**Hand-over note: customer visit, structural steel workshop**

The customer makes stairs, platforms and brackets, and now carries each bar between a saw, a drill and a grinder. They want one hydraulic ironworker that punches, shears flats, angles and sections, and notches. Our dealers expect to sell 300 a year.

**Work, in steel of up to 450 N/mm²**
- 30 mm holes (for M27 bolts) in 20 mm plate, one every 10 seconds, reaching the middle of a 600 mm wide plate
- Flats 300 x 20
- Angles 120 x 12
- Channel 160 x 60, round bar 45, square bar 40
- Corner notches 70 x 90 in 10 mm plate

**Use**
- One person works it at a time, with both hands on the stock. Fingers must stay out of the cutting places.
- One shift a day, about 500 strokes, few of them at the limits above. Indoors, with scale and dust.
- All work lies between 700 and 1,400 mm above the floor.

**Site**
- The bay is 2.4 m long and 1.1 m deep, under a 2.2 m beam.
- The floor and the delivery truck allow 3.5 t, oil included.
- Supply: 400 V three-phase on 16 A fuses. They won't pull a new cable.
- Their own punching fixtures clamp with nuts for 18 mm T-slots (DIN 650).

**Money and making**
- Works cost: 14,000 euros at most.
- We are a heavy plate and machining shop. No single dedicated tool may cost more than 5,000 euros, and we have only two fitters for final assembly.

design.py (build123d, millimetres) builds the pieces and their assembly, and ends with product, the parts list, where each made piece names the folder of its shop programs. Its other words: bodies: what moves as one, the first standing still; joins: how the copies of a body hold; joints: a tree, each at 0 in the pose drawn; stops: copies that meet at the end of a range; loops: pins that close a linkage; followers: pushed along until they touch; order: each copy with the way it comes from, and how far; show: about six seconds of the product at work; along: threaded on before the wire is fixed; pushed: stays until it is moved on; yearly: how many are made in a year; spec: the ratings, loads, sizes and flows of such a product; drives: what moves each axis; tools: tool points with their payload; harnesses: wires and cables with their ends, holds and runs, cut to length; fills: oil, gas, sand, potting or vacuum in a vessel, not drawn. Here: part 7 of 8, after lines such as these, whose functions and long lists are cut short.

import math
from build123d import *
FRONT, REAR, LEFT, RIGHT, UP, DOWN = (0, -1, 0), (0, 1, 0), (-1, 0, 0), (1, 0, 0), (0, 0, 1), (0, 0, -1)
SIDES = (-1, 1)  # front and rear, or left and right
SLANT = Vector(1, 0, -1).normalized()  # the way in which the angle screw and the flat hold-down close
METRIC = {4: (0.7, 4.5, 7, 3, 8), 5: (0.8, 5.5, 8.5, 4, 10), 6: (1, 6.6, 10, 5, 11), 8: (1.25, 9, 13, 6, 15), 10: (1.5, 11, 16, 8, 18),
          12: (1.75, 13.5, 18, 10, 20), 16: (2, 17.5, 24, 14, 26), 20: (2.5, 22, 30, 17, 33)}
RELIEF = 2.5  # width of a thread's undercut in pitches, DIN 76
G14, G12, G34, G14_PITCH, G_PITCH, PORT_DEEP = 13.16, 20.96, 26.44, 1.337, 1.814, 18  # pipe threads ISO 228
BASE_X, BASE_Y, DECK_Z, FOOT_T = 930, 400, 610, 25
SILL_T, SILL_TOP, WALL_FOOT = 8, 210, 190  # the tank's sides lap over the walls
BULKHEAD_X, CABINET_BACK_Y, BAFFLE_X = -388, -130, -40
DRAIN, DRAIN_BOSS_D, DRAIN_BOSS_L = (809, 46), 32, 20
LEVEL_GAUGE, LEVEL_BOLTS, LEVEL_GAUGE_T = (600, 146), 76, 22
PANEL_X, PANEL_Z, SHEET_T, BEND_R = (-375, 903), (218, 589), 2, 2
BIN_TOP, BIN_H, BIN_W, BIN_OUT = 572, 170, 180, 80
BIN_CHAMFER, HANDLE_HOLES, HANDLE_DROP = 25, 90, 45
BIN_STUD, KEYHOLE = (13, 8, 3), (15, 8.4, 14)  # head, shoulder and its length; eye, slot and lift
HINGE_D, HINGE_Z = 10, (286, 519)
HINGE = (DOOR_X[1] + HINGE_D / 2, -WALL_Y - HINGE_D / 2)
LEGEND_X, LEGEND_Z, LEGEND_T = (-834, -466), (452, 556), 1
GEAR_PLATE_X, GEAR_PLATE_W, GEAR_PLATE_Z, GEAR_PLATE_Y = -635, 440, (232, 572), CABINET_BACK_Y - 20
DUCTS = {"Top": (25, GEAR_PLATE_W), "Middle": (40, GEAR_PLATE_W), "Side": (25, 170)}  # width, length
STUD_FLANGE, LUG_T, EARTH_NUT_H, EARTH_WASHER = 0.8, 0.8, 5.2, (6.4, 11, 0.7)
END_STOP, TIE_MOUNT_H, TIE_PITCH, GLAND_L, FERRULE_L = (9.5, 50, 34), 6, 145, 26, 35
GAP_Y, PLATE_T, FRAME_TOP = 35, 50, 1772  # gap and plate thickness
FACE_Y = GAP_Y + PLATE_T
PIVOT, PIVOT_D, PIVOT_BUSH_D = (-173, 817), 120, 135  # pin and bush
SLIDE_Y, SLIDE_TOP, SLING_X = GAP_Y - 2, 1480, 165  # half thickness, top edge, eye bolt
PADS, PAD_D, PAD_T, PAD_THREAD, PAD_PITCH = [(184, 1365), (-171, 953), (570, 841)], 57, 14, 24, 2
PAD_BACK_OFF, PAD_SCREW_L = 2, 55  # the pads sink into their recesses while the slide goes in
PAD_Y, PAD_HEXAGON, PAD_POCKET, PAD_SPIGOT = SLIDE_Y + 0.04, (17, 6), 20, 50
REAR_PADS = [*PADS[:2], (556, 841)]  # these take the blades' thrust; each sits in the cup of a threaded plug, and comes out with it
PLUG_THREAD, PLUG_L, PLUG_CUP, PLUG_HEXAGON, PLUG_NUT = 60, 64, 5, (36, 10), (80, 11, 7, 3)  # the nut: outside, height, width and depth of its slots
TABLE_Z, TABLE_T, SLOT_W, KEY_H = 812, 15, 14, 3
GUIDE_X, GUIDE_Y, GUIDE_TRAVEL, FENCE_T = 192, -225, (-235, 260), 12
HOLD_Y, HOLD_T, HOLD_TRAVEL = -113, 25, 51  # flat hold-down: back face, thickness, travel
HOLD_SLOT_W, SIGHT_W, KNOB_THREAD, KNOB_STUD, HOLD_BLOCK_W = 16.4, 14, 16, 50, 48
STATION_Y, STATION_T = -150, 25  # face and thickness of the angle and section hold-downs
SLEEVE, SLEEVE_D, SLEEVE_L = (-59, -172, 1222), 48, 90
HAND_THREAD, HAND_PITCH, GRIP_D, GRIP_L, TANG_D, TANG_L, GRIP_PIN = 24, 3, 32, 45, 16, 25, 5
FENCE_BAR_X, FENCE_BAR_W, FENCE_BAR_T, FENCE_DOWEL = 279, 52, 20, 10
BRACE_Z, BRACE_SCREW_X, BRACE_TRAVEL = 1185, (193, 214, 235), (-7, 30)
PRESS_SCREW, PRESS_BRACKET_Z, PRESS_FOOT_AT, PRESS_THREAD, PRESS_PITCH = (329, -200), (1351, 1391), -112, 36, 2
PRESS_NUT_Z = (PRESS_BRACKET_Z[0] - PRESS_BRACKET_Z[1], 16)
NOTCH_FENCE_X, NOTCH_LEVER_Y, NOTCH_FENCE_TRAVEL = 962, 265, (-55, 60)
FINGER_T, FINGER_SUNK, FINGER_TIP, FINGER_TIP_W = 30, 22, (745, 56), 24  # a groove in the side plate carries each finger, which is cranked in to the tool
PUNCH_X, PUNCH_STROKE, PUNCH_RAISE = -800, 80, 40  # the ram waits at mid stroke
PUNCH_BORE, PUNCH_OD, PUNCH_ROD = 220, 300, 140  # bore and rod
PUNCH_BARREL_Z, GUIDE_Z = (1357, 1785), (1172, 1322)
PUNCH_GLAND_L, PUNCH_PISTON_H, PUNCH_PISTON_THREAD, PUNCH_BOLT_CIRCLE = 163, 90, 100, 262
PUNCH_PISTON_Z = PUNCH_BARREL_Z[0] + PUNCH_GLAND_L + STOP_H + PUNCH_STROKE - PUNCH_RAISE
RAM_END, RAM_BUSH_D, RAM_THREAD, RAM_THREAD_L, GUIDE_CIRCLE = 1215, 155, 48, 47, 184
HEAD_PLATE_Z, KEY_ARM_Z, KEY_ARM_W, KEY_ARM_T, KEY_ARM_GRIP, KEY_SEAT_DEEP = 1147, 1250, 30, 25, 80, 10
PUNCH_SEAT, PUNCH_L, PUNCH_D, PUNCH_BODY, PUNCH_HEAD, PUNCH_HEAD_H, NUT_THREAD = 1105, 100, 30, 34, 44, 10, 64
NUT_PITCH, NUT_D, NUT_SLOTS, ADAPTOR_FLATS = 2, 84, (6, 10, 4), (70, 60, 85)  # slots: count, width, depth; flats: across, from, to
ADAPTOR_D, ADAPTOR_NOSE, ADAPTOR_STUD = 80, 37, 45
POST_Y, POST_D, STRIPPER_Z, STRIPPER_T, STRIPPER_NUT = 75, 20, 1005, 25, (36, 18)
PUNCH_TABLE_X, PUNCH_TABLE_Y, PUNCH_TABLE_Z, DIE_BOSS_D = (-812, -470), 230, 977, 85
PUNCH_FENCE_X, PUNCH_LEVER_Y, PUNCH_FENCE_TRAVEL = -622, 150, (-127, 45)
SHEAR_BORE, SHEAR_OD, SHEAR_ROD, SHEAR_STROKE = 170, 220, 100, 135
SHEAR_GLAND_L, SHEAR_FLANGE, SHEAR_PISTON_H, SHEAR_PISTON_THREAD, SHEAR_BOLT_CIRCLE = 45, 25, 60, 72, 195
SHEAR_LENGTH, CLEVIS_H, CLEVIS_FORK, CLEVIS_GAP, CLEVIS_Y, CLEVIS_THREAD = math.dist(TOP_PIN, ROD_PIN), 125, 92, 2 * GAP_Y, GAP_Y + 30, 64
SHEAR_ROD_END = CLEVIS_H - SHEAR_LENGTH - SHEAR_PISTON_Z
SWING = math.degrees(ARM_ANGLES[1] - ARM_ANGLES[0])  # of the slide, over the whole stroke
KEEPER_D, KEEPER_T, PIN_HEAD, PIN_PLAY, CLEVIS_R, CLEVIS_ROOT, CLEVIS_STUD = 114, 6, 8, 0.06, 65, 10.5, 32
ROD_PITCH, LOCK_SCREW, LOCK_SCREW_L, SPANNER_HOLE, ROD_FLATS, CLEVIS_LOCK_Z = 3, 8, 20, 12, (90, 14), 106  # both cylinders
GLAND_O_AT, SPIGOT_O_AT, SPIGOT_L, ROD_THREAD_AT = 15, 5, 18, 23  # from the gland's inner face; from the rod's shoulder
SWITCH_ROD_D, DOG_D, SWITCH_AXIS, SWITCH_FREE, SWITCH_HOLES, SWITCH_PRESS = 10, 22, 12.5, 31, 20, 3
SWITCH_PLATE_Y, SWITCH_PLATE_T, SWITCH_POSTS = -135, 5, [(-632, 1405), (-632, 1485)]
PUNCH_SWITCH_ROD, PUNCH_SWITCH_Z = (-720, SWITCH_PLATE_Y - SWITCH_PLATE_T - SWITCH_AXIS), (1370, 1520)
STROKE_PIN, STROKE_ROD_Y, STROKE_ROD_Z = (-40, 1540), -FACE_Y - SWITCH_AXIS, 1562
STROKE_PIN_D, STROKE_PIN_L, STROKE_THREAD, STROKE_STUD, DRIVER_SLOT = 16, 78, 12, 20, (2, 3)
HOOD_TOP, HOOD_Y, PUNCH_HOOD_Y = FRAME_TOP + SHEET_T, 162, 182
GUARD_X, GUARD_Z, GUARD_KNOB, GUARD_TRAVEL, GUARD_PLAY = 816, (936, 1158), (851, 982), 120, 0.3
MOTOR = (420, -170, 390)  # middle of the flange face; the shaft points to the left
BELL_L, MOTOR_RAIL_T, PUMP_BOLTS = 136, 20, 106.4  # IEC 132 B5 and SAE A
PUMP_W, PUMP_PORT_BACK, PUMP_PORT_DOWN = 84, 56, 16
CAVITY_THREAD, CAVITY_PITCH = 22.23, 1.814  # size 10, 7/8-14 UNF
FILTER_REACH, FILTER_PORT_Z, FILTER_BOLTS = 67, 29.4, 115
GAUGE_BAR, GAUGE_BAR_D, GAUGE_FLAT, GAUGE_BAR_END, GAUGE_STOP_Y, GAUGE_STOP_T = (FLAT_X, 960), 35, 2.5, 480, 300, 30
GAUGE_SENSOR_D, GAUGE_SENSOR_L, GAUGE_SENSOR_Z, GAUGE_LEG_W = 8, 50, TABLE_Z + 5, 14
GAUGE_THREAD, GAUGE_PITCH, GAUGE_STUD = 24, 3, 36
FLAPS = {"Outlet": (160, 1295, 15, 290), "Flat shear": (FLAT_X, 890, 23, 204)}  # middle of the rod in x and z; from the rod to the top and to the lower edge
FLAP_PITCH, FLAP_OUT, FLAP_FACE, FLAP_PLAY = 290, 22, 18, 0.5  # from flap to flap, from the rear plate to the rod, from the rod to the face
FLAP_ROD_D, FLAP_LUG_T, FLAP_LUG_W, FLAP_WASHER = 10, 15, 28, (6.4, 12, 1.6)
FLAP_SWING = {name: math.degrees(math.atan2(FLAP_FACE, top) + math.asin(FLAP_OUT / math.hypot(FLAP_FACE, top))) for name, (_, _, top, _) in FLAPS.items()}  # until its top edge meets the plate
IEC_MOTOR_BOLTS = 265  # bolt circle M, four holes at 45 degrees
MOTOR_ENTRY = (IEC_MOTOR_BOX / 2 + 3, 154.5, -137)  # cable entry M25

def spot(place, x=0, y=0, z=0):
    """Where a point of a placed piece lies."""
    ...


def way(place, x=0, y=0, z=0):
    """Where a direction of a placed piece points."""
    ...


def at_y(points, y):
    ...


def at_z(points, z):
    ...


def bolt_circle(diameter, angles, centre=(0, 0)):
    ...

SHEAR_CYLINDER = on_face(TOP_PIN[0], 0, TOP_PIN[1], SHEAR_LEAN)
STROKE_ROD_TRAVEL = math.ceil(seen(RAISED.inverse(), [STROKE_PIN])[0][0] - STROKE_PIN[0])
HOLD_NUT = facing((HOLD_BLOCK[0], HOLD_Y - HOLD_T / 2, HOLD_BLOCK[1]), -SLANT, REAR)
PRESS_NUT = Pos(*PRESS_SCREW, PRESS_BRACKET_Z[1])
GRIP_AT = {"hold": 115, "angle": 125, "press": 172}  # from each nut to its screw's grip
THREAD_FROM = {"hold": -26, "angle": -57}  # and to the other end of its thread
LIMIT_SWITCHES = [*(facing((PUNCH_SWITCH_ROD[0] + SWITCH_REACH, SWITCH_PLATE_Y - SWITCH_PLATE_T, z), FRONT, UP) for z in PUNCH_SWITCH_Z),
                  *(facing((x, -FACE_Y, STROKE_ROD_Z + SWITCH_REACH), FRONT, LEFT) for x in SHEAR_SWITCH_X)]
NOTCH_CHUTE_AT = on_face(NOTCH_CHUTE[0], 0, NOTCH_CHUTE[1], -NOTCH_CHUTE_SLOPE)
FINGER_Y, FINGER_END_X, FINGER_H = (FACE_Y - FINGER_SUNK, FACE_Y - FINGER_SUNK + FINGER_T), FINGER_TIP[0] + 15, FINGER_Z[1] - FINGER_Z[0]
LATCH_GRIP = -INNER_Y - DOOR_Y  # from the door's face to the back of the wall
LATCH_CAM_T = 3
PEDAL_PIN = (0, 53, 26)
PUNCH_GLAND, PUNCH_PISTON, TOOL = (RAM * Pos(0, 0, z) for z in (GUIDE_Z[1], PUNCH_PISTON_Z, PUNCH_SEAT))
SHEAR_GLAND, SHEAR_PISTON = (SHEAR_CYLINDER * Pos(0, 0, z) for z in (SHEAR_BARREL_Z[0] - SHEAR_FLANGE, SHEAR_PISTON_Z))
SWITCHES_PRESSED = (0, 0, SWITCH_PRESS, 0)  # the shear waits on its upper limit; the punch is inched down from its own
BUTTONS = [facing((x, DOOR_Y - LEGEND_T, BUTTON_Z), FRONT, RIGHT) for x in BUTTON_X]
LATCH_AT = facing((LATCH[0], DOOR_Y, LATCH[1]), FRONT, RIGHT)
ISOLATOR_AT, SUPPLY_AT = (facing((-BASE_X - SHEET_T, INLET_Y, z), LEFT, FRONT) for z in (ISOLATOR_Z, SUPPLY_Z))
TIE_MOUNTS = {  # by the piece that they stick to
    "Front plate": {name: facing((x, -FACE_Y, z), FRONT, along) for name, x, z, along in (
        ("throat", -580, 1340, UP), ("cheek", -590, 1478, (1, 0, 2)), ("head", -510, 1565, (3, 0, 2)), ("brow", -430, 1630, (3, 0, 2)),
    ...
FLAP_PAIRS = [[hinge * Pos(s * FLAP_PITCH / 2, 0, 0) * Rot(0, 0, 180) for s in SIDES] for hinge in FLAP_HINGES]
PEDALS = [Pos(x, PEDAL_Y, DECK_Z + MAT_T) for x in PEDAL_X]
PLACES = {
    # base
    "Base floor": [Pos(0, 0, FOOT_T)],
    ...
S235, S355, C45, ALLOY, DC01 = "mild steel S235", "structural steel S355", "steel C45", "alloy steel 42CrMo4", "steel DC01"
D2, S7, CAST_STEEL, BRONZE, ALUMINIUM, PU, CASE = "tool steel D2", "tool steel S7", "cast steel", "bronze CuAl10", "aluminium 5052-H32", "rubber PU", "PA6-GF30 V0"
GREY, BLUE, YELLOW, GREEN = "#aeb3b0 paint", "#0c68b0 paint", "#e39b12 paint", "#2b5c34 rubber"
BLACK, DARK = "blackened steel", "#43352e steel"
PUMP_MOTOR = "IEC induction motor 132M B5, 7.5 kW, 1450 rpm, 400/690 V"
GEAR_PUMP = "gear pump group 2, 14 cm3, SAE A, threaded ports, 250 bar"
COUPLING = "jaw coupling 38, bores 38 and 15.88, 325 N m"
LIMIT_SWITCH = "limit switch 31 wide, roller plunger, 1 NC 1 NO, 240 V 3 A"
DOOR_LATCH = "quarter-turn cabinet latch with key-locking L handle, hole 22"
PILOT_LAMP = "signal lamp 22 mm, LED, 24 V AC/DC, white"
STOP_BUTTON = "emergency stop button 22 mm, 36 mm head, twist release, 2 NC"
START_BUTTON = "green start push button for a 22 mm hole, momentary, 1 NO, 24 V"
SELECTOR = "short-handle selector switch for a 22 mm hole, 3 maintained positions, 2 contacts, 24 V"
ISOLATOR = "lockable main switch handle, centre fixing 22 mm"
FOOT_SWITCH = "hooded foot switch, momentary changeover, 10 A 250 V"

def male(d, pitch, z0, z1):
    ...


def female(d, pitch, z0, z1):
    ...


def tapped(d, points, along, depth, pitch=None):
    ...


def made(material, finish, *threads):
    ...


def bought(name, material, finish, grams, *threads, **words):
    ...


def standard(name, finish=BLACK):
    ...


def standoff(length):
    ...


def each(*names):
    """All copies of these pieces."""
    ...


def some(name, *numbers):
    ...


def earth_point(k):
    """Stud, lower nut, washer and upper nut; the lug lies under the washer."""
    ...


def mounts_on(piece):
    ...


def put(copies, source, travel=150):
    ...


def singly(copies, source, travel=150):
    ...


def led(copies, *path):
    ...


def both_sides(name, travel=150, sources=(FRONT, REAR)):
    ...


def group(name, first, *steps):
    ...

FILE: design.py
def joined(how, host, *copies):
    return [[copy, host, how] for copy in copies]


def cylinder_steps(name, rod, place, lock):
    """The gland goes onto the rod from the piston's end, so that its lips cross no flat or pocket; then the piston, and all into the barrel."""
    up, down = way(place, z=1), way(place, z=-1)
    return [put(f"{name} cylinder cap", up),
            put("Barrel tongue", RIGHT) if name == "Punch" else put("Cylinder eye", up),
            group(f"{name} piston", rod,
                  group(f"{name} gland", f"{name} gland", put(f"{name} rod seal", down), put(f"{name} wiper", down), put(f"{name} gland O-ring", up),
                        {"put": each(f"{name} back-up ring"), "in_place": "opened"},  # spread at its scarf cut
                        {"put": each(f"{name} rod ring"), "in_place": "opened"}),  # split bands are curled up, and the rod seal is folded, into their grooves
                  put([f"@{name} gland"], up, 450), put(f"{name} piston O-ring", up), put(f"{name} piston", up), put([f"Lock screw-{lock}"], way(place, x=1)),
                  put(f"{name} piston seal", up), {"put": each(f"{name} piston ring"), "in_place": "opened"}),
            put([f"@{name} piston"], down, 500), put(f"{name} gland screw", down)]


def pipe_group(pipe, *ends):
    """A pipe with its fittings pushed on and their cutting rings drawn up."""
    return group(pipe, pipe, *(put([f"{name}-{k}"], way(PLACES[name][k - 1], **({"x": -1} if name == "Banjo" else {"z": 1})), 30) for name, k in ends))


BARREL_THREAD = male(22, 1.5, 0, -16)
WELD_NUT = bought("hexagon weld nut DIN 929 M5", S235, "steel", 2, female(5, 0.8, 0, 4))
PIPE_ENDS = {"Punch up pipe": [("Banjo", 1), ("Banjo", 5)], "Punch down pipe": [("Banjo", 2), ("Banjo", 6)],
             "Shear down pipe": [("Banjo", 4), ("Hose union", 1)], "Shear up pipe": [("Banjo", 3), ("Hose union", 2)],
             "Pressure pipe": [("Banjo", 7), ("Banjo", 8)], "Return pipe": [("Banjo", 9), ("Banjo", 10)]}
SHEAR_DOWN, BACK_OFF = way(SHEAR_CYLINDER, z=-1), tuple(-SLANT)
BAR = 240
PUNCH_FORCE, SHEAR_FORCE = (round(BAR / 10 * math.pi * bore ** 2 / 4, -3) for bore in (PUNCH_BORE, SHEAR_BORE))
TURN = 360 / HAND_PITCH  # degrees of a hand screw for each millimetre

PIECES = {
    # base
    "Base floor": made(S235, GREY),
    "Front wall": made(S235, GREY),
    "Rear wall": made(S235, GREY),
    "Front sill": made(S235, GREY),
    "Rear sill": made(S235, GREY),
    "Drain boss": made(S235, GREY, female(G12, G_PITCH, 0, DRAIN_BOSS_L)),
    "Left end plate": made(S235, GREY),
    "Right end plate": made(S235, GREY),
    "Bulkhead": made(S235, GREY),
    "Cabinet back": made(S235, GREY),
    "Tank baffle": made(S235, GREY),
    "Tank top": made(S235, GREY),
    "Motor rail": made(S235, GREY),
    "Deck": made(S235, GREY),
    "Foot": made(S235, GREY),
    "Foot gusset": made(S235, GREY),
    "Lifting ear": made(S235, GREY),
    "Front mat": bought("ribbed rubber matting 4 mm, cut 1860 x 306", "rubber NBR", GREEN, 2850),
    "Rear mat": bought("ribbed rubber matting 4 mm, cut 1860 x 306 and notched", "rubber NBR", GREEN, 2370),
    "Slot cover": made(DC01, GREY),
    "Slot cover screw": standard("ISO7380 M6x12"),
    "Front panel": made(DC01, BLUE),
    "Rear panel": made(DC01, BLUE),
    "Panel screw": standard("ISO7380 M6x10"),
    "Drain plug": bought("screw plug DIN908 G1/2 with sealing ring, steel, hexagon socket 10", "steel", BLACK, 45, male(G12, G_PITCH, 0, -14)),
    "Level gauge": bought("oil sight glass, 76 mm centres, for M10 bolts", "aluminium", "black", 80),
    "Level gauge screw": bought("hollow bolt M10 x 30 with seals, for an oil sight glass", "steel", "zinc steel", 26, male(10, 1.5, 0, -LEVEL_GAUGE_T - SILL_T)),
    "Scrap bin": made(DC01, YELLOW),
    "Bin floor": made(DC01, YELLOW),
    "Bin handle": bought("bridge handle, 90 mm centres, M6", "PA6", "black plastic", 30, *tapped(6, [(s * HANDLE_HOLES / 2, 0, 0) for s in SIDES], UP, 14)),
    "Bin handle screw": standard("ISO7380 M6x12"),
    "Bin screw": bought("slotted pan head screw with shoulder DIN 923 M6 x 3", "steel", "zinc steel", 6, male(6, 1, 0, -9)),
    "Front plate": made(S355, GREY, *tapped(PAD_THREAD, at_y(PADS, -FACE_Y), REAR, PLATE_T - PAD_T - 1, PAD_PITCH)),
    "Rear plate": made(S355, GREY, *tapped(PLUG_THREAD, at_y(REAR_PADS, FACE_Y), FRONT, PLATE_T, PAD_PITCH),
                       *tapped(GAUGE_THREAD, at_y([GAUGE_BAR], FACE_Y), FRONT, GAUGE_STUD, GAUGE_PITCH)),
    "Throat core": made(S355, GREY),
    "Blade bolster": made(S355, GREY),
    "Cable conduit": made(S235, GREY),
    "Conduit bush": bought("push-in insulating end bush for 28 steel conduit", "PA6", "black plastic", 2),
    "Frame spacer": made(S235, GREY),
    "Spacer screw": standard("ISO4762 M12x70"),
    "Lifting lug": made(S235, GREY),
    "Slug chute": made(S235, GREY),
    "Punch bed": made(S235, GREY),
    "Bed gusset": made(S235, GREY),
    "Notch bed": made(S235, GREY),
    "Notch chute": made(S235, GREY),
    "Stop lug": made(S235, GREY),
    "Table bracket": made(S235, GREY),
    "Hold-down boss": made(S235, GREY),
    "Knob boss": made(S235, GREY, female(KNOB_THREAD, METRIC[KNOB_THREAD][0], 0, -HOLD_Y - FACE_Y)),
    "Boss rib": made(S235, GREY),
    "Screw block": made(S235, GREY, female(HAND_THREAD, HAND_PITCH, -HOLD_BLOCK_W / 2, HOLD_BLOCK_W / 2)),
    "Press bracket": made(S235, GREY, *tapped(PRESS_THREAD, [(*PRESS_SCREW, 0)], DOWN, -PRESS_NUT_Z[0], PRESS_PITCH)),
    "Bracket rib": made(S235, GREY),
    "Rating plate": made(ALUMINIUM, "aluminium"),
    "Rating plate screw": standard("ISO7380 M4x8", "stainless steel"),
    # shear slide and blades
    "Shear slide": made("structural steel S690QL", "steel", *tapped(STROKE_THREAD, at_y([STROKE_PIN], -SLIDE_Y), REAR, 23)),
    "Pivot bush": made(BRONZE, "bronze"),
    "Pivot pin": made(ALLOY, "steel"),
    "Front pivot cap": made(S235, GREY),
    "Rear pivot cap": made(S235, GREY),
    "Pivot cap screw": standard("ISO4762 M10x30"),
    "Cap tail screw": standard("ISO4762 M10x30"),
    "Wear pad": made(BRONZE, "bronze"),
    "Pad screw": made(C45, BLACK, male(PAD_THREAD, PAD_PITCH, 0, PAD_SCREW_L - PAD_HEXAGON[1])),
    "Pad lock nut": standard("ISO4035 M24x2"),
    "Pad plug": made(C45, BLACK, male(PLUG_THREAD, PAD_PITCH, -PLUG_CUP, PLUG_L - PLUG_HEXAGON[1])),
    "Plug lock nut": bought("slotted lock nut DIN 981 KM12, M60 x 2", "steel", BLACK, 160, female(PLUG_THREAD, PAD_PITCH, 0, PLUG_NUT[1])),
    "Grease nipple": bought("straight cone-head lubricating nipple M8x1", "steel", "brass", 5, male(8, 1, 0, -5.5)),
    "Flat blade": made(D2, DARK),
    "Lower blade screw": standard("ISO4762 M16x45"),
    "Gap screw": standard("ISO4026 M12x25", "zinc steel"),
    "Upper blade screw": standard("ISO4762 M16x45"),
    "Angle insert": made(S7, DARK),
    "Angle blade": made(S7, DARK),
    "Section blade": made(S7, DARK),
    "Bar blade": made(S7, DARK),
    "Blade spacer": made(S235, DARK),
    "Blade cover": made(S355, DARK),
    "Section blade screw": standard("ISO4762 M12x60"),
    "Blade cover screw": standard("ISO4762 M12x35"),
    "Fixed blade screw": standard("ISO4762 M12x35"),
    "Moving blade screw": standard("ISO4762 M12x45"),
    "Notch tool": made(D2, DARK),
    "Notch tool screw": standard("ISO4762 M16x60"),
    "Notch tool dowel": bought("hardened dowel pin ISO 8734 16 m6 x 40", "steel", "steel", 63),
    # shear cylinder
    "Shear barrel": made(S355, GREY),
    "Shear cylinder cap": made(S355, GREY),
    "Cylinder eye": made(S355, GREY),
    "Eye bush": made(BRONZE, "bronze"),
    "Shear gland": made(C45, GREY),
    "Shear gland screw": standard("ISO4762 M12x30"),
    "Shear wiper": bought("rod wiper 100 x 112 x 7, polyurethane", PU, "blue", 15),
    "Shear rod seal": bought("hydraulic rod seal 100 x 120 x 12, polyurethane u-cup, 400 bar", PU, "blue", 40),
    "Shear rod ring": bought("split wear band 12 x 2.5, fabric and phenolic resin, for rod 100", "phenolic laminate", "brown", 12),
    "Shear back-up ring": bought("back-up ring 162 x 170 x 1.5, PTFE, scarf cut", "PTFE", "white plastic", 7, flexible=True),
    "Shear gland O-ring": standard("ORING 162x5", "black rubber"),
    "Shear rod": made(C45, "chrome", male(SHEAR_PISTON_THREAD, ROD_PITCH, ROD_THREAD_AT, SHEAR_PISTON_H - 2), male(CLEVIS_THREAD, ROD_PITCH, SHEAR_ROD_END - RELIEF * ROD_PITCH, SHEAR_ROD_END - CLEVIS_STUD)),
    "Shear piston": made(C45, "steel", female(SHEAR_PISTON_THREAD, ROD_PITCH, SPIGOT_L, SHEAR_PISTON_H)),
    "Shear piston seal": bought("double-acting piston seal 170 x 150 x 16, polyurethane, 400 bar", PU, "blue", 90),
    "Shear piston ring": bought("split wear band 12 x 2.5, fabric and phenolic resin, for bore 170", "phenolic laminate", "brown", 20),
    "Shear piston O-ring": standard("ORING 72x5", "black rubber"),
    "Rod clevis": made(CAST_STEEL, BLACK, female(CLEVIS_THREAD, ROD_PITCH, CLEVIS_FORK, CLEVIS_H)),
    "Top pin": made(ALLOY, "steel"),
    "Clevis pin": made(ALLOY, "steel"),
    "Pin keeper": made(S235, BLACK),
    "Keeper screw": standard("ISO4762 M12x25"),
    # punch cylinder and ram
    "Punch barrel": made(S355, GREY),
    "Punch cylinder cap": made(S355, GREY),
    "Barrel tongue": made(S355, GREY),
    "Tongue pin": made(ALLOY, "steel"),
    "Tongue screw": standard("ISO4026 M16x50"),
    "Punch gland": made(C45, GREY),
    "Punch gland screw": standard("ISO4762 M16x45"),
    "Punch wiper": bought("rod wiper 140 x 152 x 7, polyurethane", PU, "blue", 20),
    "Punch rod seal": bought("hydraulic rod seal 140 x 160 x 12, polyurethane u-cup, 400 bar", PU, "blue", 55),
    "Punch rod ring": bought("split wear band 12 x 2.5, fabric and phenolic resin, for rod 140", "phenolic laminate", "brown", 17),
    "Punch back-up ring": bought("back-up ring 212 x 220 x 1.5, PTFE, scarf cut", "PTFE", "white plastic", 9, flexible=True),
    "Punch gland O-ring": standard("ORING 212x5", "black rubber"),
    "Punch ram": made(ALLOY, "chrome", male(PUNCH_PISTON_THREAD, ROD_PITCH, ROD_THREAD_AT, PUNCH_PISTON_H - 2), *tapped(RAM_THREAD, [(0, 0, RAM_END - PUNCH_PISTON_Z)], UP, RAM_THREAD_L, ROD_PITCH)),
    "Punch piston": made(C45, "steel", female(PUNCH_PISTON_THREAD, ROD_PITCH, SPIGOT_L, PUNCH_PISTON_H)),
    "Punch piston seal": bought("double-acting piston seal 220 x 200 x 16, polyurethane, 400 bar", PU, "blue", 120),
    "Punch piston ring": bought("split wear band 12 x 2.5, fabric and phenolic resin, for bore 220", "phenolic laminate", "brown", 26),
    "Punch piston O-ring": standard("ORING 100x5", "black rubber"),
    "Lock screw": standard("ISO4026 M8x20"),
    "Ram guide": made(C45, GREY),
    "Ram bush": made(BRONZE, "bronze"),
    "Ram guide screw": standard("ISO4762 M12x150"),
    "Key arm": made(C45, BLACK, *tapped(SWITCH_ROD_D, [(PUNCH_SWITCH_ROD[0] - PUNCH_X, PUNCH_SWITCH_ROD[1], -KEY_ARM_T / 2)], UP, KEY_ARM_T)),
    "Key arm screw": standard("ISO4762 M12x100"),
    "Head plate": made(S235, GREY, *tapped(POST_D, [(0, s * POST_Y, 0) for s in SIDES], UP, GUIDE_Z[0] - HEAD_PLATE_Z)),
    "Head plate screw": standard("ISO4762 M10x30"),
    "Arm cover": made(DC01, GREY),
    "Arm cover nut": WELD_NUT,
    "Arm cover screw": standard("ISO4762 M5x35"),
    # punch tooling
    "Punch adaptor": made(ALLOY, BLACK, male(NUT_THREAD, NUT_PITCH, 0, ADAPTOR_NOSE - RELIEF * NUT_PITCH),
                          male(RAM_THREAD, ROD_PITCH, RAM_END - PUNCH_SEAT + RELIEF * ROD_PITCH, RAM_END - PUNCH_SEAT + ADAPTOR_STUD)),
    "Punch": made(D2, DARK),
    "Punch sleeve": made(ALLOY, BLACK),
    "Coupling nut": made(ALLOY, BLACK, female(NUT_THREAD, NUT_PITCH, 2, 30)),
    "Stripper": made(ALLOY, YELLOW),
    "Stripper post": made(ALLOY, BLACK, male(POST_D, METRIC[POST_D][0], STRIPPER_T, GUIDE_Z[0] - STRIPPER_Z - 2)),
    "Stripper nut": made(C45, BLACK, female(POST_D, METRIC[POST_D][0], 0, STRIPPER_NUT[1])),
    "Post lock nut": standard("ISO4035 M20"),
    "Punch die holder": made(ALLOY, YELLOW),
    "Punch die": made(D2, DARK),
    "Die screw": standard("ISO4026 M10x16"),
    "Punch clamp strip": made(S235, BLACK),
    "T-slot nut": bought("T-slot nut DIN 508, M16 for slot 18", "steel", BLACK, 68, female(16, 2, -10, 10)),
    "Holder stud": standard("ROD M16x105"),
    "Holder nut": standard("ISO4032 M16"),
    "Front punch table": made(S235, "steel"),
    "Rear punch table": made(S235, "steel"),
    "Punch table screw": standard("ISO4762 M8x16"),
    "Punch fence": made(S235, "steel"),
    "Work lamp": bought("LED machine lamp 24 V 5 W on a gooseneck, with magnetic foot", "steel", "black plastic", 600),
    "Lamp magnet": standard("MAGNET 40x5", "steel"),
    # notcher
    "Notch die holder": made(CAST_STEEL, YELLOW),
    "Notch knife": made(D2, DARK),
    "Knife screw": standard("ISO4762 M10x35"),
    "Notch clamp strip": made(S235, BLACK),
    "Notch holder screw": standard("ISO4017 M16x80"),
    "Notch setting screw": standard("ISO4762 M16x60"),
    "Notch table": made(S235, "steel"),
    "Notch table screw": standard("ISO4762 M8x20"),
    "Notch fence": made(S235, "steel"),
    "Notch finger": made(S355, BLACK, *tapped(12, [(*FINGER_TIP, FINGER_H / 2)], DOWN, FINGER_H)),
    "Finger screw": standard("ISO4762 M12x55"),
    "Finger tip screw": standard("ISO4017 M12x60"),
    "Finger lock nut": standard("ISO4035 M12"),
    "Table rule": bought("self-adhesive steel rule 300 x 13", "stainless steel 304", "stainless steel", 30),
    "Clamping lever": bought("clamping lever M10 x 30, lever 78 mm", "zinc", "black paint", 144, male(10, 1.5, 0, -30)),
    "Lever washer": standard("ISO7089 M10", "zinc steel"),
    "Slot nut": made(C45, BLACK),
    # tables and hold-downs of the shears
    "Shear table": made(S235, "steel"),
    "Table spacer": made(S235, GREY),
    "Shear table screw": standard("ISO4762 M10x45"),
    "Shear guide": made(S235, DARK),
    "Guide key": made(C45, BLACK),
    "Guide nut": bought("T-slot nut DIN 508, M10 for slot 14", "steel", BLACK, 38, female(10, 1.5, -8, 8)),
    "Flat hold-down": made(S235, YELLOW),
    "Clamp knob": made(ALLOY, DARK, male(KNOB_THREAD, METRIC[KNOB_THREAD][0], -HOLD_T, -KNOB_STUD)),
    "Hold-down screw": made(C45, BLACK, male(HAND_THREAD, HAND_PITCH, THREAD_FROM["hold"], GRIP_AT["hold"])),
    "Angle screw": made(C45, BLACK, male(HAND_THREAD, HAND_PITCH, THREAD_FROM["angle"], GRIP_AT["angle"])),
    "Section screw": made(C45, BLACK, male(HAND_THREAD, HAND_PITCH, PRESS_FOOT_AT, GRIP_AT["press"])),
    "Screw grip": made(C45, BLACK),
    "Press foot": made(C45, BLACK),
    "Grip pin": bought("slotted spring pin ISO 8752 5 x 30", "spring steel", BLACK, 3),
    "Press nut": made(C45, BLACK, female(HAND_THREAD, HAND_PITCH, *PRESS_NUT_Z), male(PRESS_THREAD, PRESS_PITCH, PRESS_NUT_Z[0], -RELIEF * PRESS_PITCH)),
    "Angle hold-down": made(S235, YELLOW),

    "Screw sleeve": made(S235, YELLOW, female(HAND_THREAD, HAND_PITCH, -SLEEVE_L / 2, SLEEVE_L / 2)),
    "Angle guide bar": made(C45, DARK),
    "Guide bar washer": standard("ISO7089 M12", "zinc steel"),
    "Guide bar screw": standard("ISO4762 M12x40"),
    "Section upright": made(S235, YELLOW),
    "Section plate": made(S235, "zinc steel"),
    "Hold-down washer": bought("heavy washer 22 x 44 x 4", "steel", DARK, 36),
    "Hold-down bolt": standard("ISO4762 M20x65"),
    "Section fence": made(S235, DARK),
    "Fence brace": made(S235, DARK),
    "Fence dowel": standard("ISO2338 10x30", "steel"),
    "Brace washer": standard("ISO7089 M10", "zinc steel"),
    "Brace screw": standard("ISO4762 M10x35"),
    "Gauge bar": made(C45, "steel", male(GAUGE_THREAD, GAUGE_PITCH, -RELIEF * GAUGE_PITCH, -GAUGE_STUD)),
    "Gauge stop": made(S235, DARK, *tapped(GAUGE_SENSOR_D, [(0, 0, GAUGE_SENSOR_Z - GAUGE_BAR[1])], REAR, GAUGE_STOP_T, 1)),
    "Gauge sensor": bought("inductive sensor M8, flush, 3 mm, PNP 24 V 200 mA, with lead", "brass", "nickel", 20, male(GAUGE_SENSOR_D, 1, 0, GAUGE_SENSOR_L)),
    "Gauge sensor nut": bought("panel nut M8x1", "brass", "nickel", 3, female(GAUGE_SENSOR_D, 1, 0, 4)),
    "Gauge end washer": bought("large washer ISO 7094 M12, 44 x 4", "steel", "zinc steel", 43),
    "Gauge end screw": standard("ISO4762 M12x25"),
    # outlets of the shears
    "Flap lug": made(S235, GREY),
    "Outlet flap": made(DC01, "black paint"),
    "Flat shear flap": made(DC01, "black paint"),
    "Flap washer": standard("ISO7089 M10", "zinc steel"),
    "Flap rod": made(S235, "zinc steel"),
    "Flap rod washer": standard("ISO7089 M6"),
    "Flap rod screw": standard("ISO7380 M6x12"),
    "Offcut chute": made(DC01, BLACK),
    "Chute screw": standard("ISO7380 M6x12"),
    # stroke controls
    "Punch switch rod": made(C45, "zinc steel", male(SWITCH_ROD_D, METRIC[SWITCH_ROD_D][0], 0, KEY_ARM_T)),
    "Shear switch rod": made(C45, "zinc steel"),
    "Switch dog": made(C45, BLACK),
    "Dog screw": standard("ISO4026 M5x6"),
    "Stroke pin": made(C45, BLACK, male(STROKE_THREAD, METRIC[STROKE_THREAD][0], -RELIEF * METRIC[STROKE_THREAD][0], -STROKE_STUD)),
    "Stroke fork": made(C45, BLACK),
    "Stroke guide": made("brass C360", "brass"),
    "Stroke guide screw": standard("ISO4762 M6x35"),
    "Switch post": standoff(-SWITCH_PLATE_Y - FACE_Y),
    "Switch plate": made(S235, "zinc steel"),
    "Switch plate screw": standard("ISO7380 M6x12"),
    "Limit switch": bought(LIMIT_SWITCH, "PA6-GF30", "red plastic", 95, *tapped(20, [(0, -55, 15)], REAR, 9, 1.5)),
    "Switch plunger": bought(LIMIT_SWITCH, "stainless steel", "steel", 13),
    "Limit switch screw": standard("ISO4762 M4x35"),
    # hoods
    "Front punch hood": made(DC01, BLUE),
    "Rear punch hood": made(DC01, BLUE),
    "Front middle hood": made(DC01, BLUE),
    "Rear middle hood": made(DC01, BLUE),
    "Front shear hood": made(DC01, BLUE),
    "Rear shear hood": made(DC01, BLUE),
    "Punch hood post": standoff(PUNCH_HOOD_Y - SHEET_T - FACE_Y),
    "Shear hood post": standoff(HOOD_Y - SHEET_T - FACE_Y),
    "Punch hood screw": standard("ISO7380 M6x12"),
    "Shear hood screw": standard("ISO7380 M6x12"),
    "Hood tab screw": standard("ISO7380 M6x12"),
    "Hood top screw": standard("ISO7380 M6x12"),
    "Access plate": made(DC01, YELLOW),
    "Access screw": standard("ISO7380 M5x10"),
    "Access nut": WELD_NUT,
    "Notch guard": made(DC01, YELLOW),
    "Front guard wing": made(DC01, YELLOW),
    "Rear guard wing": made(DC01, YELLOW),
    "Guard nut": bought("hexagon weld nut DIN 929 M8", S235, "steel", 6, female(8, 1.25, 0, 6.5)),
    "Guard knob": bought("knurled knob 25, M8x14 stud", "steel", "black plastic", 20, male(8, 1.25, 0, -14)),
    "Interlock pad": made(S235, BLUE),
    "Guard sensor": bought("coded magnetic safety interlock switch 26 x 36, two channels, 24 V 0.4 A, with 4-pin M8 connector", "PBT-GF30", "red plastic", 40),
    "Guard actuator": bought("coded magnet 26 x 36 for a safety interlock", "PBT-GF30", "red plastic", 20),
    "Interlock screw": standard("ISO4762 M4x20", "stainless steel"),
    "Hood grommet": bought("cable grommet for hole 16 in 2 sheet", "rubber NBR", "black rubber", 2),
    # power unit
    "Motor housing": bought(PUMP_MOTOR, "aluminium", "grey paint", 40480, *tapped(25, [MOTOR_ENTRY], LEFT, 12, 1.5)),
    "Motor cowl": bought(PUMP_MOTOR, "mild steel", "black paint", 1380),
    "Motor shaft": bought(PUMP_MOTOR, C45, "steel", 4140),
    "Motor gland": bought("cable gland M25 x 1.5 for an 11 mm cable, nylon", "PA6", "black plastic", 19, male(25, 1.5, 0, -9)),
    "Bell housing": bought("bell housing with foot, IEC 132 B5 to SAE A", "aluminium", "aluminium", 5500, *tapped(12, at_z(bolt_circle(IEC_MOTOR_BOLTS, range(45, 360, 90)), 0), UP, 18), *tapped(10, [(0, s * PUMP_BOLTS / 2, BELL_L) for s in SIDES], DOWN, 22)),
    "Motor screw": standard("ISO4762 M12x30"),
    "Bell foot screw": standard("ISO4762 M12x30"),
    "Motor hub": bought(COUPLING, "steel", "steel", 1400),
    "Coupling spider": bought(COUPLING, PU, "red", 60),
    "Pump hub": bought(COUPLING, "steel", "steel", 1100),
    "Pump housing": bought(GEAR_PUMP, "aluminium", "aluminium", 2500, *tapped(G12, [(-PUMP_PORT_DOWN, -PUMP_W / 2, -PUMP_PORT_BACK)], REAR, PORT_DEEP, G_PITCH), *tapped(G34, [(-PUMP_PORT_DOWN, PUMP_W / 2, -PUMP_PORT_BACK)], FRONT, PORT_DEEP, G_PITCH)),
    "Pump shaft": bought(GEAR_PUMP, "steel", "steel", 86),
    "Pump screw": standard("ISO4762 M10x35"),
    "Tank gasket": made("rubber NBR", "black rubber"),
    "Tank cover": made(S235, GREY),
    "Tank cover screw": standard("ISO4762 M8x16"),
    "Breather": bought("filler breather G3/4, 10 micron", "PA6", "black plastic", 70, male(G34, G_PITCH, 0, -12)),
    "Suction grommet": bought("tank grommet for 22 tube, hole 30", "rubber NBR", "black rubber", 6),
    "Suction pipe": made(S235, "zinc steel"),
    "Strainer": bought("suction strainer 40 L/min, 125 micron, cutting ring for 22 tube", "steel", "zinc steel", 200),
    "Suction banjo": bought("banjo eye G3/4, cutting ring for 22 tube", "steel", "zinc steel", 200),
    "Suction banjo bolt": bought("banjo bolt G3/4", "steel", "zinc steel", 150, male(G34, G_PITCH, 0, -12)),
    "Manifold": made(C45, BLACK),
    "Manifold screw": standard("ISO4762 M8x110"),
    "Pilot check valve": bought("sandwich valve NG6, pilot check A B, 60 L/min", "steel", "black", 923),
    "Directional valve": bought("directional valve NG6, 4/3 centred with A and B to T, 24 V dc 30 W, diode plugs, 60 L/min", "cast iron", "dark grey paint", 1972),
    "Valve screw": standard("ISO4762 M5x85"),
    "Relief valve": bought("cartridge valve size 10, relief, 7/8-14 UNF, 50 L/min, set to 240 bar", "steel", "zinc steel", 220, male(CAVITY_THREAD, CAVITY_PITCH, 0, -13)),
    "Unloading valve": bought("cartridge valve size 10, solenoid 2/2 normally open, 24 V dc, 7/8-14 UNF, 50 L/min", "steel", "zinc steel", 479, male(CAVITY_THREAD, CAVITY_PITCH, 0, -13)),
    "Pressure gauge": bought("glycerine pressure gauge 63, 0 to 400 bar, G1/4 below", "stainless steel", "stainless steel", 210, male(G14, G14_PITCH, 0, -11)),
    "Return filter": bought("tank-top return filter 60 L/min, G1/2, 10 micron", "aluminium", "aluminium", 900, *tapped(G12, [(-FILTER_REACH, 0, FILTER_PORT_Z)], RIGHT, PORT_DEEP, G_PITCH)),
    "Filter screw": standard("ISO4762 M8x20"),
    "Banjo": bought("banjo eye G1/2, cutting ring for 16 tube, 315 bar", "steel", "zinc steel", 170),
    "Banjo bolt": bought("banjo bolt G1/2, 315 bar", "steel", "zinc steel", 110, male(G12, G_PITCH, 0, -12)),
    "Pressure pipe": made(S235, "zinc steel"),
    "Return pipe": made(S235, "zinc steel"),
    "Punch up pipe": made(S235, "zinc steel"),
    "Punch down pipe": made(S235, "zinc steel"),
    "Shear down pipe": made(S235, "zinc steel"),
    "Shear up pipe": made(S235, "zinc steel"),
    "Hose union": bought("straight union, cutting ring for 16 tube to DN10 hose", "steel", "zinc steel", 120),
    "Hose standpipe": bought("standpipe fitting 16 for DN10 hose", "steel", "zinc steel", 70),
    "Load valve": bought("in-line pre-load check valve, 5 bar, free reverse flow, 16 standpipe to cutting ring, 315 bar", "steel", "zinc steel", 190),
    "Clamp saddle": bought("twin pipe clamp DIN 3015-3 for 16 tube, lower half", "PP", "green plastic", 25),
    "Clamp cap": bought("twin pipe clamp DIN 3015-3 for 16 tube, upper half", "PP", "green plastic", 25),
    "Pipe clamp screw": standard("ISO4762 M8x55"),
    # cabinet
    "Door": made(DC01, GREY),
    "Door seal": bought("self-adhesive EPDM foam sealing tape 8 x 3, 1760 long", "foam", "black rubber", 6),
    "Legend plate": made(ALUMINIUM, "aluminium"),
    "Hinge lower half": bought("weld-on bullet hinge 10 x 40, pin half", S235, GREY, 14),
    "Hinge upper half": bought("weld-on bullet hinge 10 x 40, socket half", S235, GREY, 9),
    "Latch housing": bought(DOOR_LATCH, "zinc", "chrome", 45, male(22, 1.5, 0, -LATCH_GRIP)),
    "Latch handle": bought(DOOR_LATCH, "zinc", "chrome", 140, female(6, 1, -LATCH_GRIP - LATCH_CAM_T, 10 - LATCH_GRIP)),
    "Latch nut": bought("panel nut M22x1.5", "steel", "zinc steel", 10, female(22, 1.5, 0, 5)),
    "Latch cam": bought("latch cam 42 with ramps, square 8", "steel", "zinc steel", 22),
    "Latch screw": standard("ISO7380 M6x10"),
    "Pilot lamp": bought(PILOT_LAMP, "PA6", "chrome", 12, BARREL_THREAD),
    "Pilot lens": bought(PILOT_LAMP, "PC", "white plastic", 4),
    "Stop button": bought(STOP_BUTTON, "PA6", "yellow plastic", 14, BARREL_THREAD),
    "Stop mushroom": bought(STOP_BUTTON, "PA6", "red plastic", 14),
    "Start button": bought(START_BUTTON, "PA6", "chrome", 12, BARREL_THREAD),
    "Start cap": bought(START_BUTTON, "PC", "green plastic", 3),
    "Selector": bought(SELECTOR, "PA6", "chrome", 12, BARREL_THREAD),
    "Selector knob": bought(SELECTOR, "PA6", "black plastic", 7),
    "Contact block": bought("fixing ring with terminal blocks for a 22 mm device", "PA6", "grey plastic", 32, female(22, 1.5, -SHEET_T - LEGEND_T, -17)),
    "Inlet plate": made(DC01, GREY),
    "Inlet screw": standard("ISO7380 M6x12"),
    "Isolator": bought(ISOLATOR, "PA6", "yellow plastic", 20, BARREL_THREAD),
    "Isolator knob": bought(ISOLATOR, "PA6", "red plastic", 16),
    "Isolator contacts": bought("load-break switch body 3-pole 32 A 400 V, centre fixing 22 mm", "PA6", "black plastic", 170, female(22, 1.5, -SHEET_T, -17)),
    "Supply gland": bought("cable gland M25 x 1.5 for a 12 mm cable, nylon", "PA6", "black plastic", 19, male(25, 1.5, 0, -9)),
    "Supply gland nut": bought("gland locknut M25 x 1.5, nylon", "PA6", "black plastic", 3, female(25, 1.5, 0, 6)),
    "Gear plate post": standoff(CABINET_BACK_Y - GEAR_PLATE_Y),
    "Gear plate": made("galvanised steel DX51D", "zinc steel"),
    "Gear plate screw": standard("ISO7380 M6x12"),
    "DIN rail": bought("DIN rail 35 x 7.5, 380 long", "steel", "zinc steel", 125),
    "Rail screw": standard("ISO7380 M5x10"),
    "Top duct": bought("slotted wiring duct 25 x 60, 440 long", "PVC", "grey plastic", 98),
    "Top duct lid": bought("lid for wiring duct 25, 440 long", "PVC", "grey plastic", 33),
    "Middle duct": bought("slotted wiring duct 40 x 60, 440 long", "PVC", "grey plastic", 124),
    "Middle duct lid": bought("lid for wiring duct 40, 440 long", "PVC", "grey plastic", 42),
    "Side duct": bought("slotted wiring duct 25 x 60, 170 long", "PVC", "grey plastic", 39),
    "Side duct lid": bought("lid for wiring duct 25, 170 long", "PVC", "grey plastic", 13),
    "Duct screw": standard("ISO7380 M5x10"),
    "Gear plate nut": standard("ISO4032 M5", "zinc steel"),
    "Motor breaker": bought("circuit breaker 3-pole D20 400 V", CASE, "light grey plastic", 204),
    "Control breaker": bought("circuit breaker 2-pole C4 400 V", CASE, "light grey plastic", 135),
    "Output breaker": bought("circuit breaker 1-pole C6 24 V DC", CASE, "light grey plastic", 67),
    "Contactor": bought("contactor 3-pole 25 A, coil 24 V DC", CASE, "light grey plastic", 254),
    "Soft starter": bought("soft starter 3-phase 400 V 25 A, adjustable current limit, built-in motor overload trip, 24 V DC control", CASE, "light grey plastic", 770),
    "Safety relay": bought("safety relay 24 V", CASE, "yellow plastic", 193),
    "Power supply": bought("rail power supply, two-phase 400 V to 24 V 5 A 120 W", CASE, "light grey plastic", 650),
    "Control relay": bought("plug-in relay on a rail socket 15.8 wide, 2 changeover 8 A, coil 24 V DC", CASE, "light grey plastic", 60),
    "Hold relay": bought("interface relay 6.2 wide for DIN rail, 1 changeover 6 A, coil 24 V DC", CASE, "light grey plastic", 34),
    "Earth terminal": bought("earth terminal block 4 mm2, screw clamps, bonded to the rail", CASE, "#6fae2f plastic", 19),
    "Terminal": bought("feed-through terminal block 4 mm2 32 A 800 V, screw clamps, for DIN rail", CASE, "light grey plastic", 9),
    "End stop": bought("screwed end bracket for a 35 mm rail", CASE, "grey plastic", 10, female(4, 0.7, 5.5, END_STOP[2])),
    "End stop screw": standard("ISO4026 M4x20"),
    "Earth stud": bought("weld stud M6 x 16, ISO 13918 PT, steel 4.8, copper plated", S235, "copper", 4, male(6, 1, STUD_FLANGE, 16)),
    "Earth nut": standard("ISO4032 M6", "zinc steel"),
    "Earth washer": bought("toothed lock washer DIN 6797 A 6.4", "spring steel", "zinc steel", 0.3),
    "Switch gland": bought("cable gland M20 x 1.5 for a 6 mm cable, nylon", "PA6", "black plastic", 12, male(20, 1.5, 0, -9)),
    "Tie mount": bought("self-adhesive cable tie mount 25 x 25", "PA6", "black plastic", 2),
    "Bulkhead grommet": bought("cable grommet for hole 30 in 6 plate", "rubber NBR", "black rubber", 4),
    "Cabinet grommet": bought("cable grommet for hole 20 in 6 plate", "rubber NBR", "black rubber", 3),
    "Pedal gland": bought("cable gland M16 x 1.5 for a 7 mm cable, nylon", "PA6", "black plastic", 8, male(16, 1.5, 0, -9)),
    "Foot switch": bought(FOOT_SWITCH, "ABS", "#e8a62b plastic", 483),
    "Pedal": bought(FOOT_SWITCH, "ABS", "grey plastic", 56),
}

BODIES = {
    "frame": ["Deck-1"],
    "ram": [*each("Punch ram", "Punch piston", "Punch piston seal", "Punch piston ring", "Punch piston O-ring", "Key arm", "Key arm screw", "Punch adaptor",
                  "Punch", "Punch sleeve", "Coupling nut", "Punch switch rod"), *some("Switch dog", 1, 2), *some("Dog screw", 1, 2), "Lock screw-1"],
    "slide": [*each("Shear slide", "Pivot bush", "Upper blade screw", "Angle blade", "Moving blade screw", "Notch tool", "Notch tool screw", "Notch tool dowel", "Stroke pin"),
              "Flat blade-2", "Section blade-2", "Eye bush-2"],
    "shear barrel": [*each("Shear barrel", "Shear cylinder cap", "Cylinder eye", "Shear gland", "Shear gland screw", "Shear wiper", "Shear rod seal", "Shear rod ring",
                           "Shear back-up ring", "Shear gland O-ring", "Hose standpipe", "Load valve"), "Eye bush-1", *some("Banjo", 11, 12), *some("Banjo bolt", 11, 12)],
    "shear rod": [*each("Shear rod", "Shear piston", "Shear piston seal", "Shear piston ring", "Shear piston O-ring", "Rod clevis", "Clevis pin"), "Pin keeper-1", "Keeper screw-1",
                  *some("Lock screw", 2, 3), "Grease nipple-8"],
    "stroke rod": [*each("Shear switch rod", "Stroke fork"), *some("Switch dog", 3, 4), *some("Dog screw", 3, 4, 5)],
    "rotor": each("Motor shaft", "Motor hub", "Coupling spider", "Pump hub", "Pump shaft"),
    "flat hold-down": ["Flat hold-down-1"],
    "hold-down screw": ["Hold-down screw-1", "Screw grip-1", "Grip pin-1"],
    "angle screw": ["Angle screw-1", "Screw grip-2", "Grip pin-2"],
    "section screw": ["Section screw-1", "Screw grip-3", "Grip pin-3", "Press foot-1", "Grip pin-4"],
    "section fence": each("Section fence", "Fence brace", "Fence dowel"),
    "stripper": ["Stripper-1"],
    "punch fence": ["Punch fence-1", *some("Clamping lever", 1, 2), *some("Lever washer", 1, 2), *some("Slot nut", 1, 2)],
    "notch fence": ["Notch fence-1", *some("Clamping lever", 3, 4), *some("Lever washer", 3, 4), *some("Slot nut", 3, 4)],
    "shear guide": [*each("Shear guide", "Guide key", "Guide nut"), "Clamping lever-5", "Lever washer-5"],
    "back gauge": [*each("Gauge stop", "Gauge sensor", "Gauge sensor nut"), "Clamping lever-6"],
    "notch guard": [*each("Notch guard", "Front guard wing", "Rear guard wing", "Guard actuator"), "Interlock pad-2", *some("Interlock screw", 3, 4)],
    "door": [*each("Door", "Legend plate", "Hinge upper half", "Latch housing", "Latch nut", "Pilot lamp", "Pilot lens", "Stop button", "Start button", "Selector",
                   "Contact block"), *mounts_on("Door"), *earth_point(2)],
    "door handle": each("Latch handle", "Latch cam", "Latch screw"),
    "stop button": ["Stop mushroom-1"],
    "start button": ["Start cap-1"],
    "isolator": ["Isolator knob-1"],
    "bin": each("Scrap bin", "Bin floor", "Bin handle", "Bin handle screw"),
    **{f"flap {k}": [copy] for k, copy in enumerate(each("Outlet flap", "Flat shear flap"), 1)},
    **{f"selector {k}": [f"Selector knob-{k}"] for k in (1, 2)},
    **{f"pedal {k}": [f"Pedal-{k}"] for k in (1, 2)},
    **{f"limit {k}": [f"Switch plunger-{k}"] for k in (1, 2, 3, 4)},
}


def joint(body, kind, at, axis, travel=None, name=None, on="frame", **words):
    return {"name": name or body, "type": kind, "on": on, "moves": body, "at": at, "axis": axis, **({"range": travel} if travel else {}), **words}


JOINTS = [
    joint("ram", "slide", spot(PUNCH_PISTON), DOWN, [-PUNCH_RAISE, PUNCH_STROKE - PUNCH_RAISE], "punch"),
    joint("slide", "hinge", (PIVOT[0], 0, PIVOT[1]), REAR, [0, SWING], "shear"),
    joint("shear barrel", "hinge", spot(SHEAR_CYLINDER), REAR, name="cylinder swing"),  # rod and slide let it swing about a degree only
    joint("shear rod", "slide", spot(SHEAR_PISTON), SHEAR_DOWN, [0, SHEAR_STROKE], "shear cylinder", on="shear barrel"),
    joint("stroke rod", "slide", (STROKE_PIN[0], STROKE_ROD_Y, STROKE_ROD_Z), RIGHT, [0, STROKE_ROD_TRAVEL]),
    joint("rotor", "hinge", MOTOR, LEFT, name="pump"),
    joint("hold-down screw", "screw", spot(HOLD_NUT), tuple(SLANT), [0, HOLD_TRAVEL * TURN], pitch=HAND_PITCH),
    joint("flat hold-down", "slide", spot(HOLD_NUT), tuple(SLANT), [0, HOLD_TRAVEL], holds_by=["Clamp knob-1", "Flat hold-down-1"]),
    joint("angle screw", "screw", SLEEVE, tuple(SLANT), [-103 * TURN, 0], pitch=HAND_PITCH, comes_out=True),
    joint("section screw", "screw", spot(PRESS_NUT), DOWN, [-72 * TURN, 156 * TURN], pitch=HAND_PITCH),
    joint("section fence", "slide", (FENCE_BAR_X, STATION_Y, BRACE_Z), RIGHT, BRACE_TRAVEL, holds_by=["Brace washer-2", "Fence brace-1"]),
    joint("stripper", "hinge", (PUNCH_X, -POST_Y, STRIPPER_Z), DOWN, [0, 290], after={"punch": -PUNCH_RAISE}, holds_by=["Stripper nut-2", "Stripper-1"]),
    joint("punch fence", "slide", (PUNCH_FENCE_X, 0, PUNCH_TABLE_Z), RIGHT, PUNCH_FENCE_TRAVEL, holds_by=["Slot nut-1", "Front punch table-1"]),
    joint("notch fence", "slide", (NOTCH_FENCE_X, 0, TABLE_Z), RIGHT, NOTCH_FENCE_TRAVEL, holds_by=["Slot nut-3", "Notch table-1"]),
    joint("shear guide", "slide", (GUIDE_X, GUIDE_Y, TABLE_Z), RIGHT, GUIDE_TRAVEL, holds_by=["Guide nut-1", "Shear table-1"]),
    joint("back gauge", "slide", (GAUGE_BAR[0], GAUGE_STOP_Y, GAUGE_BAR[1]), REAR, [FACE_Y + FLAP_OUT + FLAP_LUG_W / 2 - GAUGE_STOP_Y, GAUGE_BAR_END - GAUGE_STOP_T - GAUGE_STOP_Y],
          holds_by=["Clamping lever-6", "Gauge bar-1"]),
    joint("notch guard", "slide", (GUARD_KNOB[0], 0, GUARD_KNOB[1]), DOWN, [0, GUARD_TRAVEL], holds_by=["Guard knob-1", "Notch guard-1"]),
    *(joint(f"flap {2 * row + k}", "hinge", spot(place), RIGHT, [0, FLAP_SWING[name]], holds_by="load") for row, name in enumerate(FLAPS) for k, place in enumerate(FLAP_PAIRS[row], 1)),
    joint("bin", "slide", (BASE_X, 0, BIN_TOP), UP, [0, KEYHOLE[2] + (KEYHOLE[0] + KEYHOLE[1]) / 2 - BIN_STUD[1]], lifts_off=True, holds_by="load"),
    joint("door", "hinge", (*HINGE, HINGE_Z[0]), UP, [0, 123], after={"door handle": 90}, lifts_off=True, holds_by="hand"),
    joint("door handle", "hinge", spot(LATCH_AT), FRONT, [0, 90], on="door", holds_by=["Latch housing-1", "Latch handle-1"]),
    joint("stop button", "slide", spot(BUTTONS[1]), REAR, [0, 5], on="door"),
    joint("start button", "slide", spot(BUTTONS[2]), REAR, [0, 4], on="door"),
    joint("isolator", "hinge", spot(ISOLATOR_AT), RIGHT, [0, 90]),
    *(joint(f"selector {k}", "hinge", spot(BUTTONS[k + 2]), REAR, [0, 90], on="door") for k in (1, 2)),
    *(joint(f"pedal {k}", "hinge", spot(PEDALS[k - 1], *PEDAL_PIN), RIGHT, [0, 3.3]) for k in (1, 2)),
    *(joint(f"limit {k + 1}", "slide", spot(switch, 0, SWITCH_FREE, SWITCH_AXIS), way(switch, y=-1), [-pressed, 6 - pressed])
      for k, (switch, pressed) in enumerate(zip(LIMIT_SWITCHES, SWITCHES_PRESSED))),
]

END_PLATES = each("Left end plate", "Right end plate")
TIES = each("Throat core", "Blade bolster", "Lifting lug", "Slug chute", "Notch chute", "Punch bed", "Notch bed", "Deck")
JOINS = [
    # MAG fillet welds, the tank's continuous; the bevels of caps, eye and tongue are filled, and the tongue's weld ends are ground to a radius; beads are left undrawn
    *joined("weld", "Base floor-1", *END_PLATES, *each("Front sill", "Rear sill", "Bulkhead", "Cabinet back", "Tank baffle")),
    *joined("weld", "Front sill-1", *END_PLATES, *each("Front wall", "Bulkhead", "Drain boss")),
    *joined("weld", "Rear sill-1", *END_PLATES, *each("Rear wall", "Bulkhead")),
    *joined("weld", "Front wall-1", *END_PLATES, *each("Bulkhead", "Tank top", "Hinge lower half")),
    *joined("weld", "Rear wall-1", *END_PLATES, *each("Bulkhead", "Tank top")),
    *joined("weld", "Tank top-1", *each("Bulkhead", "Right end plate", "Motor rail")),
    *joined("weld", "Deck-1", *END_PLATES, *each("Front wall", "Rear wall", "Bulkhead")),
    *(join for end, pair in (("Left", (1, 2)), ("Right", (3, 4))) for name in ("Foot", "Foot gusset", "Lifting ear")
      for join in joined("weld", f"{end} end plate-1", *some(name, *pair))),
    *([f"Foot gusset-{k}", f"Foot-{k}", "weld"] for k in (1, 2, 3, 4)),
    *joined("weld", "Front plate-1", *TIES, *some("Bed gusset", 1, 2),
            *each("Table bracket", "Hold-down boss", "Knob boss", "Boss rib", "Screw block", "Press bracket", "Bracket rib")),
    *joined("weld", "Rear plate-1", *TIES, *some("Bed gusset", 3, 4), *each("Flap lug")),
    *joined("weld", "Punch bed-1", *each("Bed gusset", "Throat core")),
    *joined("weld", "Throat core-1", "Cable conduit-1"),
    *joined("weld", "Notch bed-1", *each("Stop lug", "Notch chute")),
    *joined("weld", "Press bracket-1", "Bracket rib-1"),
    *joined("weld", "Punch barrel-1", "Punch cylinder cap-1", "Barrel tongue-1"),
    *joined("weld", "Shear cylinder cap-1", "Shear barrel-1", "Cylinder eye-1"),
    *joined("weld", "Angle hold-down-1", "Screw sleeve-1"),
    *joined("weld", "Section plate-1", *each("Section upright")),
    *joined("weld", "Section fence-1", "Fence brace-1"),
    *joined("weld", "Scrap bin-1", "Bin floor-1"),
    *joined("weld", "Notch guard-1", *each("Front guard wing", "Rear guard wing")),
    *joined("weld", "Door-1", *each("Hinge upper half")), *joined("weld", "Arm cover-1", *each("Arm cover nut")),
    ["Guard nut-1", "Front shear hood-1", "weld"], ["Guard nut-2", "Rear shear hood-1", "weld"],
    ["Interlock pad-1", "Rear shear hood-1", "weld"], ["Interlock pad-2", "Notch guard-1", "weld"],
    *joined("weld", "Front punch hood-1", *some("Access nut", 1, 2)), *joined("weld", "Front middle hood-1", *some("Access nut", 3, 4)),
    ["Earth stud-1", "Cabinet back-1", "weld"], ["Earth stud-2", "Door-1", "weld"], ["Earth stud-3", "Inlet plate-1", "weld"],  # stud welds
    *joined("press", "Shear slide-1", "Pivot bush-1", "Eye bush-2", *each("Notch tool dowel")),
    ["Eye bush-1", "Cylinder eye-1", "press"], ["Ram bush-1", "Ram guide-1", "press"],
    ["Motor hub-1", "Motor shaft-1", "press"], ["Pump hub-1", "Pump shaft-1", "press"],  # keyed light fits, each with the hub's own set screw
    *joined("press", "Section fence-1", *each("Fence dowel")), *joined("press", "Cable conduit-1", *each("Conduit bush")),
    *joined("press", "Hold-down screw-1", "Screw grip-1", "Grip pin-1"),
    *joined("press", "Angle screw-1", "Screw grip-2", "Grip pin-2"),
    *joined("press", "Section screw-1", "Screw grip-3", "Grip pin-3", "Press foot-1", "Grip pin-4"),
    # cutting rings bite into the pipes; their union nuts can be undone
    *([f"{name}-{k}", f"{pipe}-1", "crimp"] for pipe, ends in PIPE_ENDS.items() for name, k in ends),
    *joined("crimp", "Suction pipe-1", "Suction banjo-1", "Strainer-1"),
    ["Hose standpipe-1", "Banjo-12", "crimp"], *joined("crimp", "Load valve-1", "Hose standpipe-2", "Banjo-11"),
    *joined("glue", "Deck-1", "Front mat-1", "Rear mat-1"), *(join for piece in TIE_MOUNTS for join in joined("glue", f"{piece}-1", *mounts_on(piece))),
    *([lid, duct, "snap"] for name in DUCTS for lid, duct in zip(each(f"{name} duct lid"), each(f"{name} duct"))),
    *([rule, table, "glue"] for rule, table in zip(each("Table rule"), each("Front punch table", "Rear punch table", "Notch table", "Notch table"))),
    ["Door seal-1", "Front wall-1", "glue"], ["Lamp magnet-1", "Work lamp-1", "glue"], ["Lamp magnet-1", "Front punch table-1", "magnet"],
    *joined("rests", "Rear mat-1", *each("Foot switch", "Bar blade")),
]

ORDER = [
    # base
    {"put": ["Base floor-1"]}, *singly(each("Bulkhead", "Tank baffle", "Cabinet back"), UP, 700), put(["Earth stud-1"], FRONT),
    put("Front wall", FRONT), put("Rear wall", REAR), put("Front sill", FRONT), put("Rear sill", REAR), put("Drain boss", FRONT),
    put("Left end plate", LEFT), put("Right end plate", RIGHT), put("Tank top", UP, 500), put("Motor rail", UP, 500), put("Deck", UP),
    *(step for name in ("Foot", "Foot gusset", "Lifting ear") for step in both_sides(name, sources=(LEFT, RIGHT))), put("Hinge lower half", FRONT),
    # frame
    group("frame", "Front plate", put(each("Throat core", "Blade bolster", "Lifting lug", "Slug chute"), REAR), put("Cable conduit", REAR), put("Rear plate", REAR),
          put("Punch bed", LEFT, 500), put("Notch bed", RIGHT, 350), put("Notch chute", way(NOTCH_CHUTE_AT, x=1), 320),
          *both_sides("Bed gusset", 200), *both_sides("Stop lug"), put("Flap lug", REAR),
          put(each("Table bracket", "Hold-down boss", "Knob boss", "Screw block", "Press bracket"), FRONT, 250), put(each("Boss rib", "Bracket rib"), FRONT, 250)),
    put(["@frame"], UP, 250), put("Rating plate", FRONT), put("Rating plate screw", FRONT),
    led(["Conduit bush-1"], (0, 0, -110), (30, 0, 0), (0, -450, 0)), put(["Conduit bush-2"], UP, 250),
    # pads and lower blades
    led(some("Wear pad", 1, 2, 3), (0, 30, 0), (1200, 0, 0)),
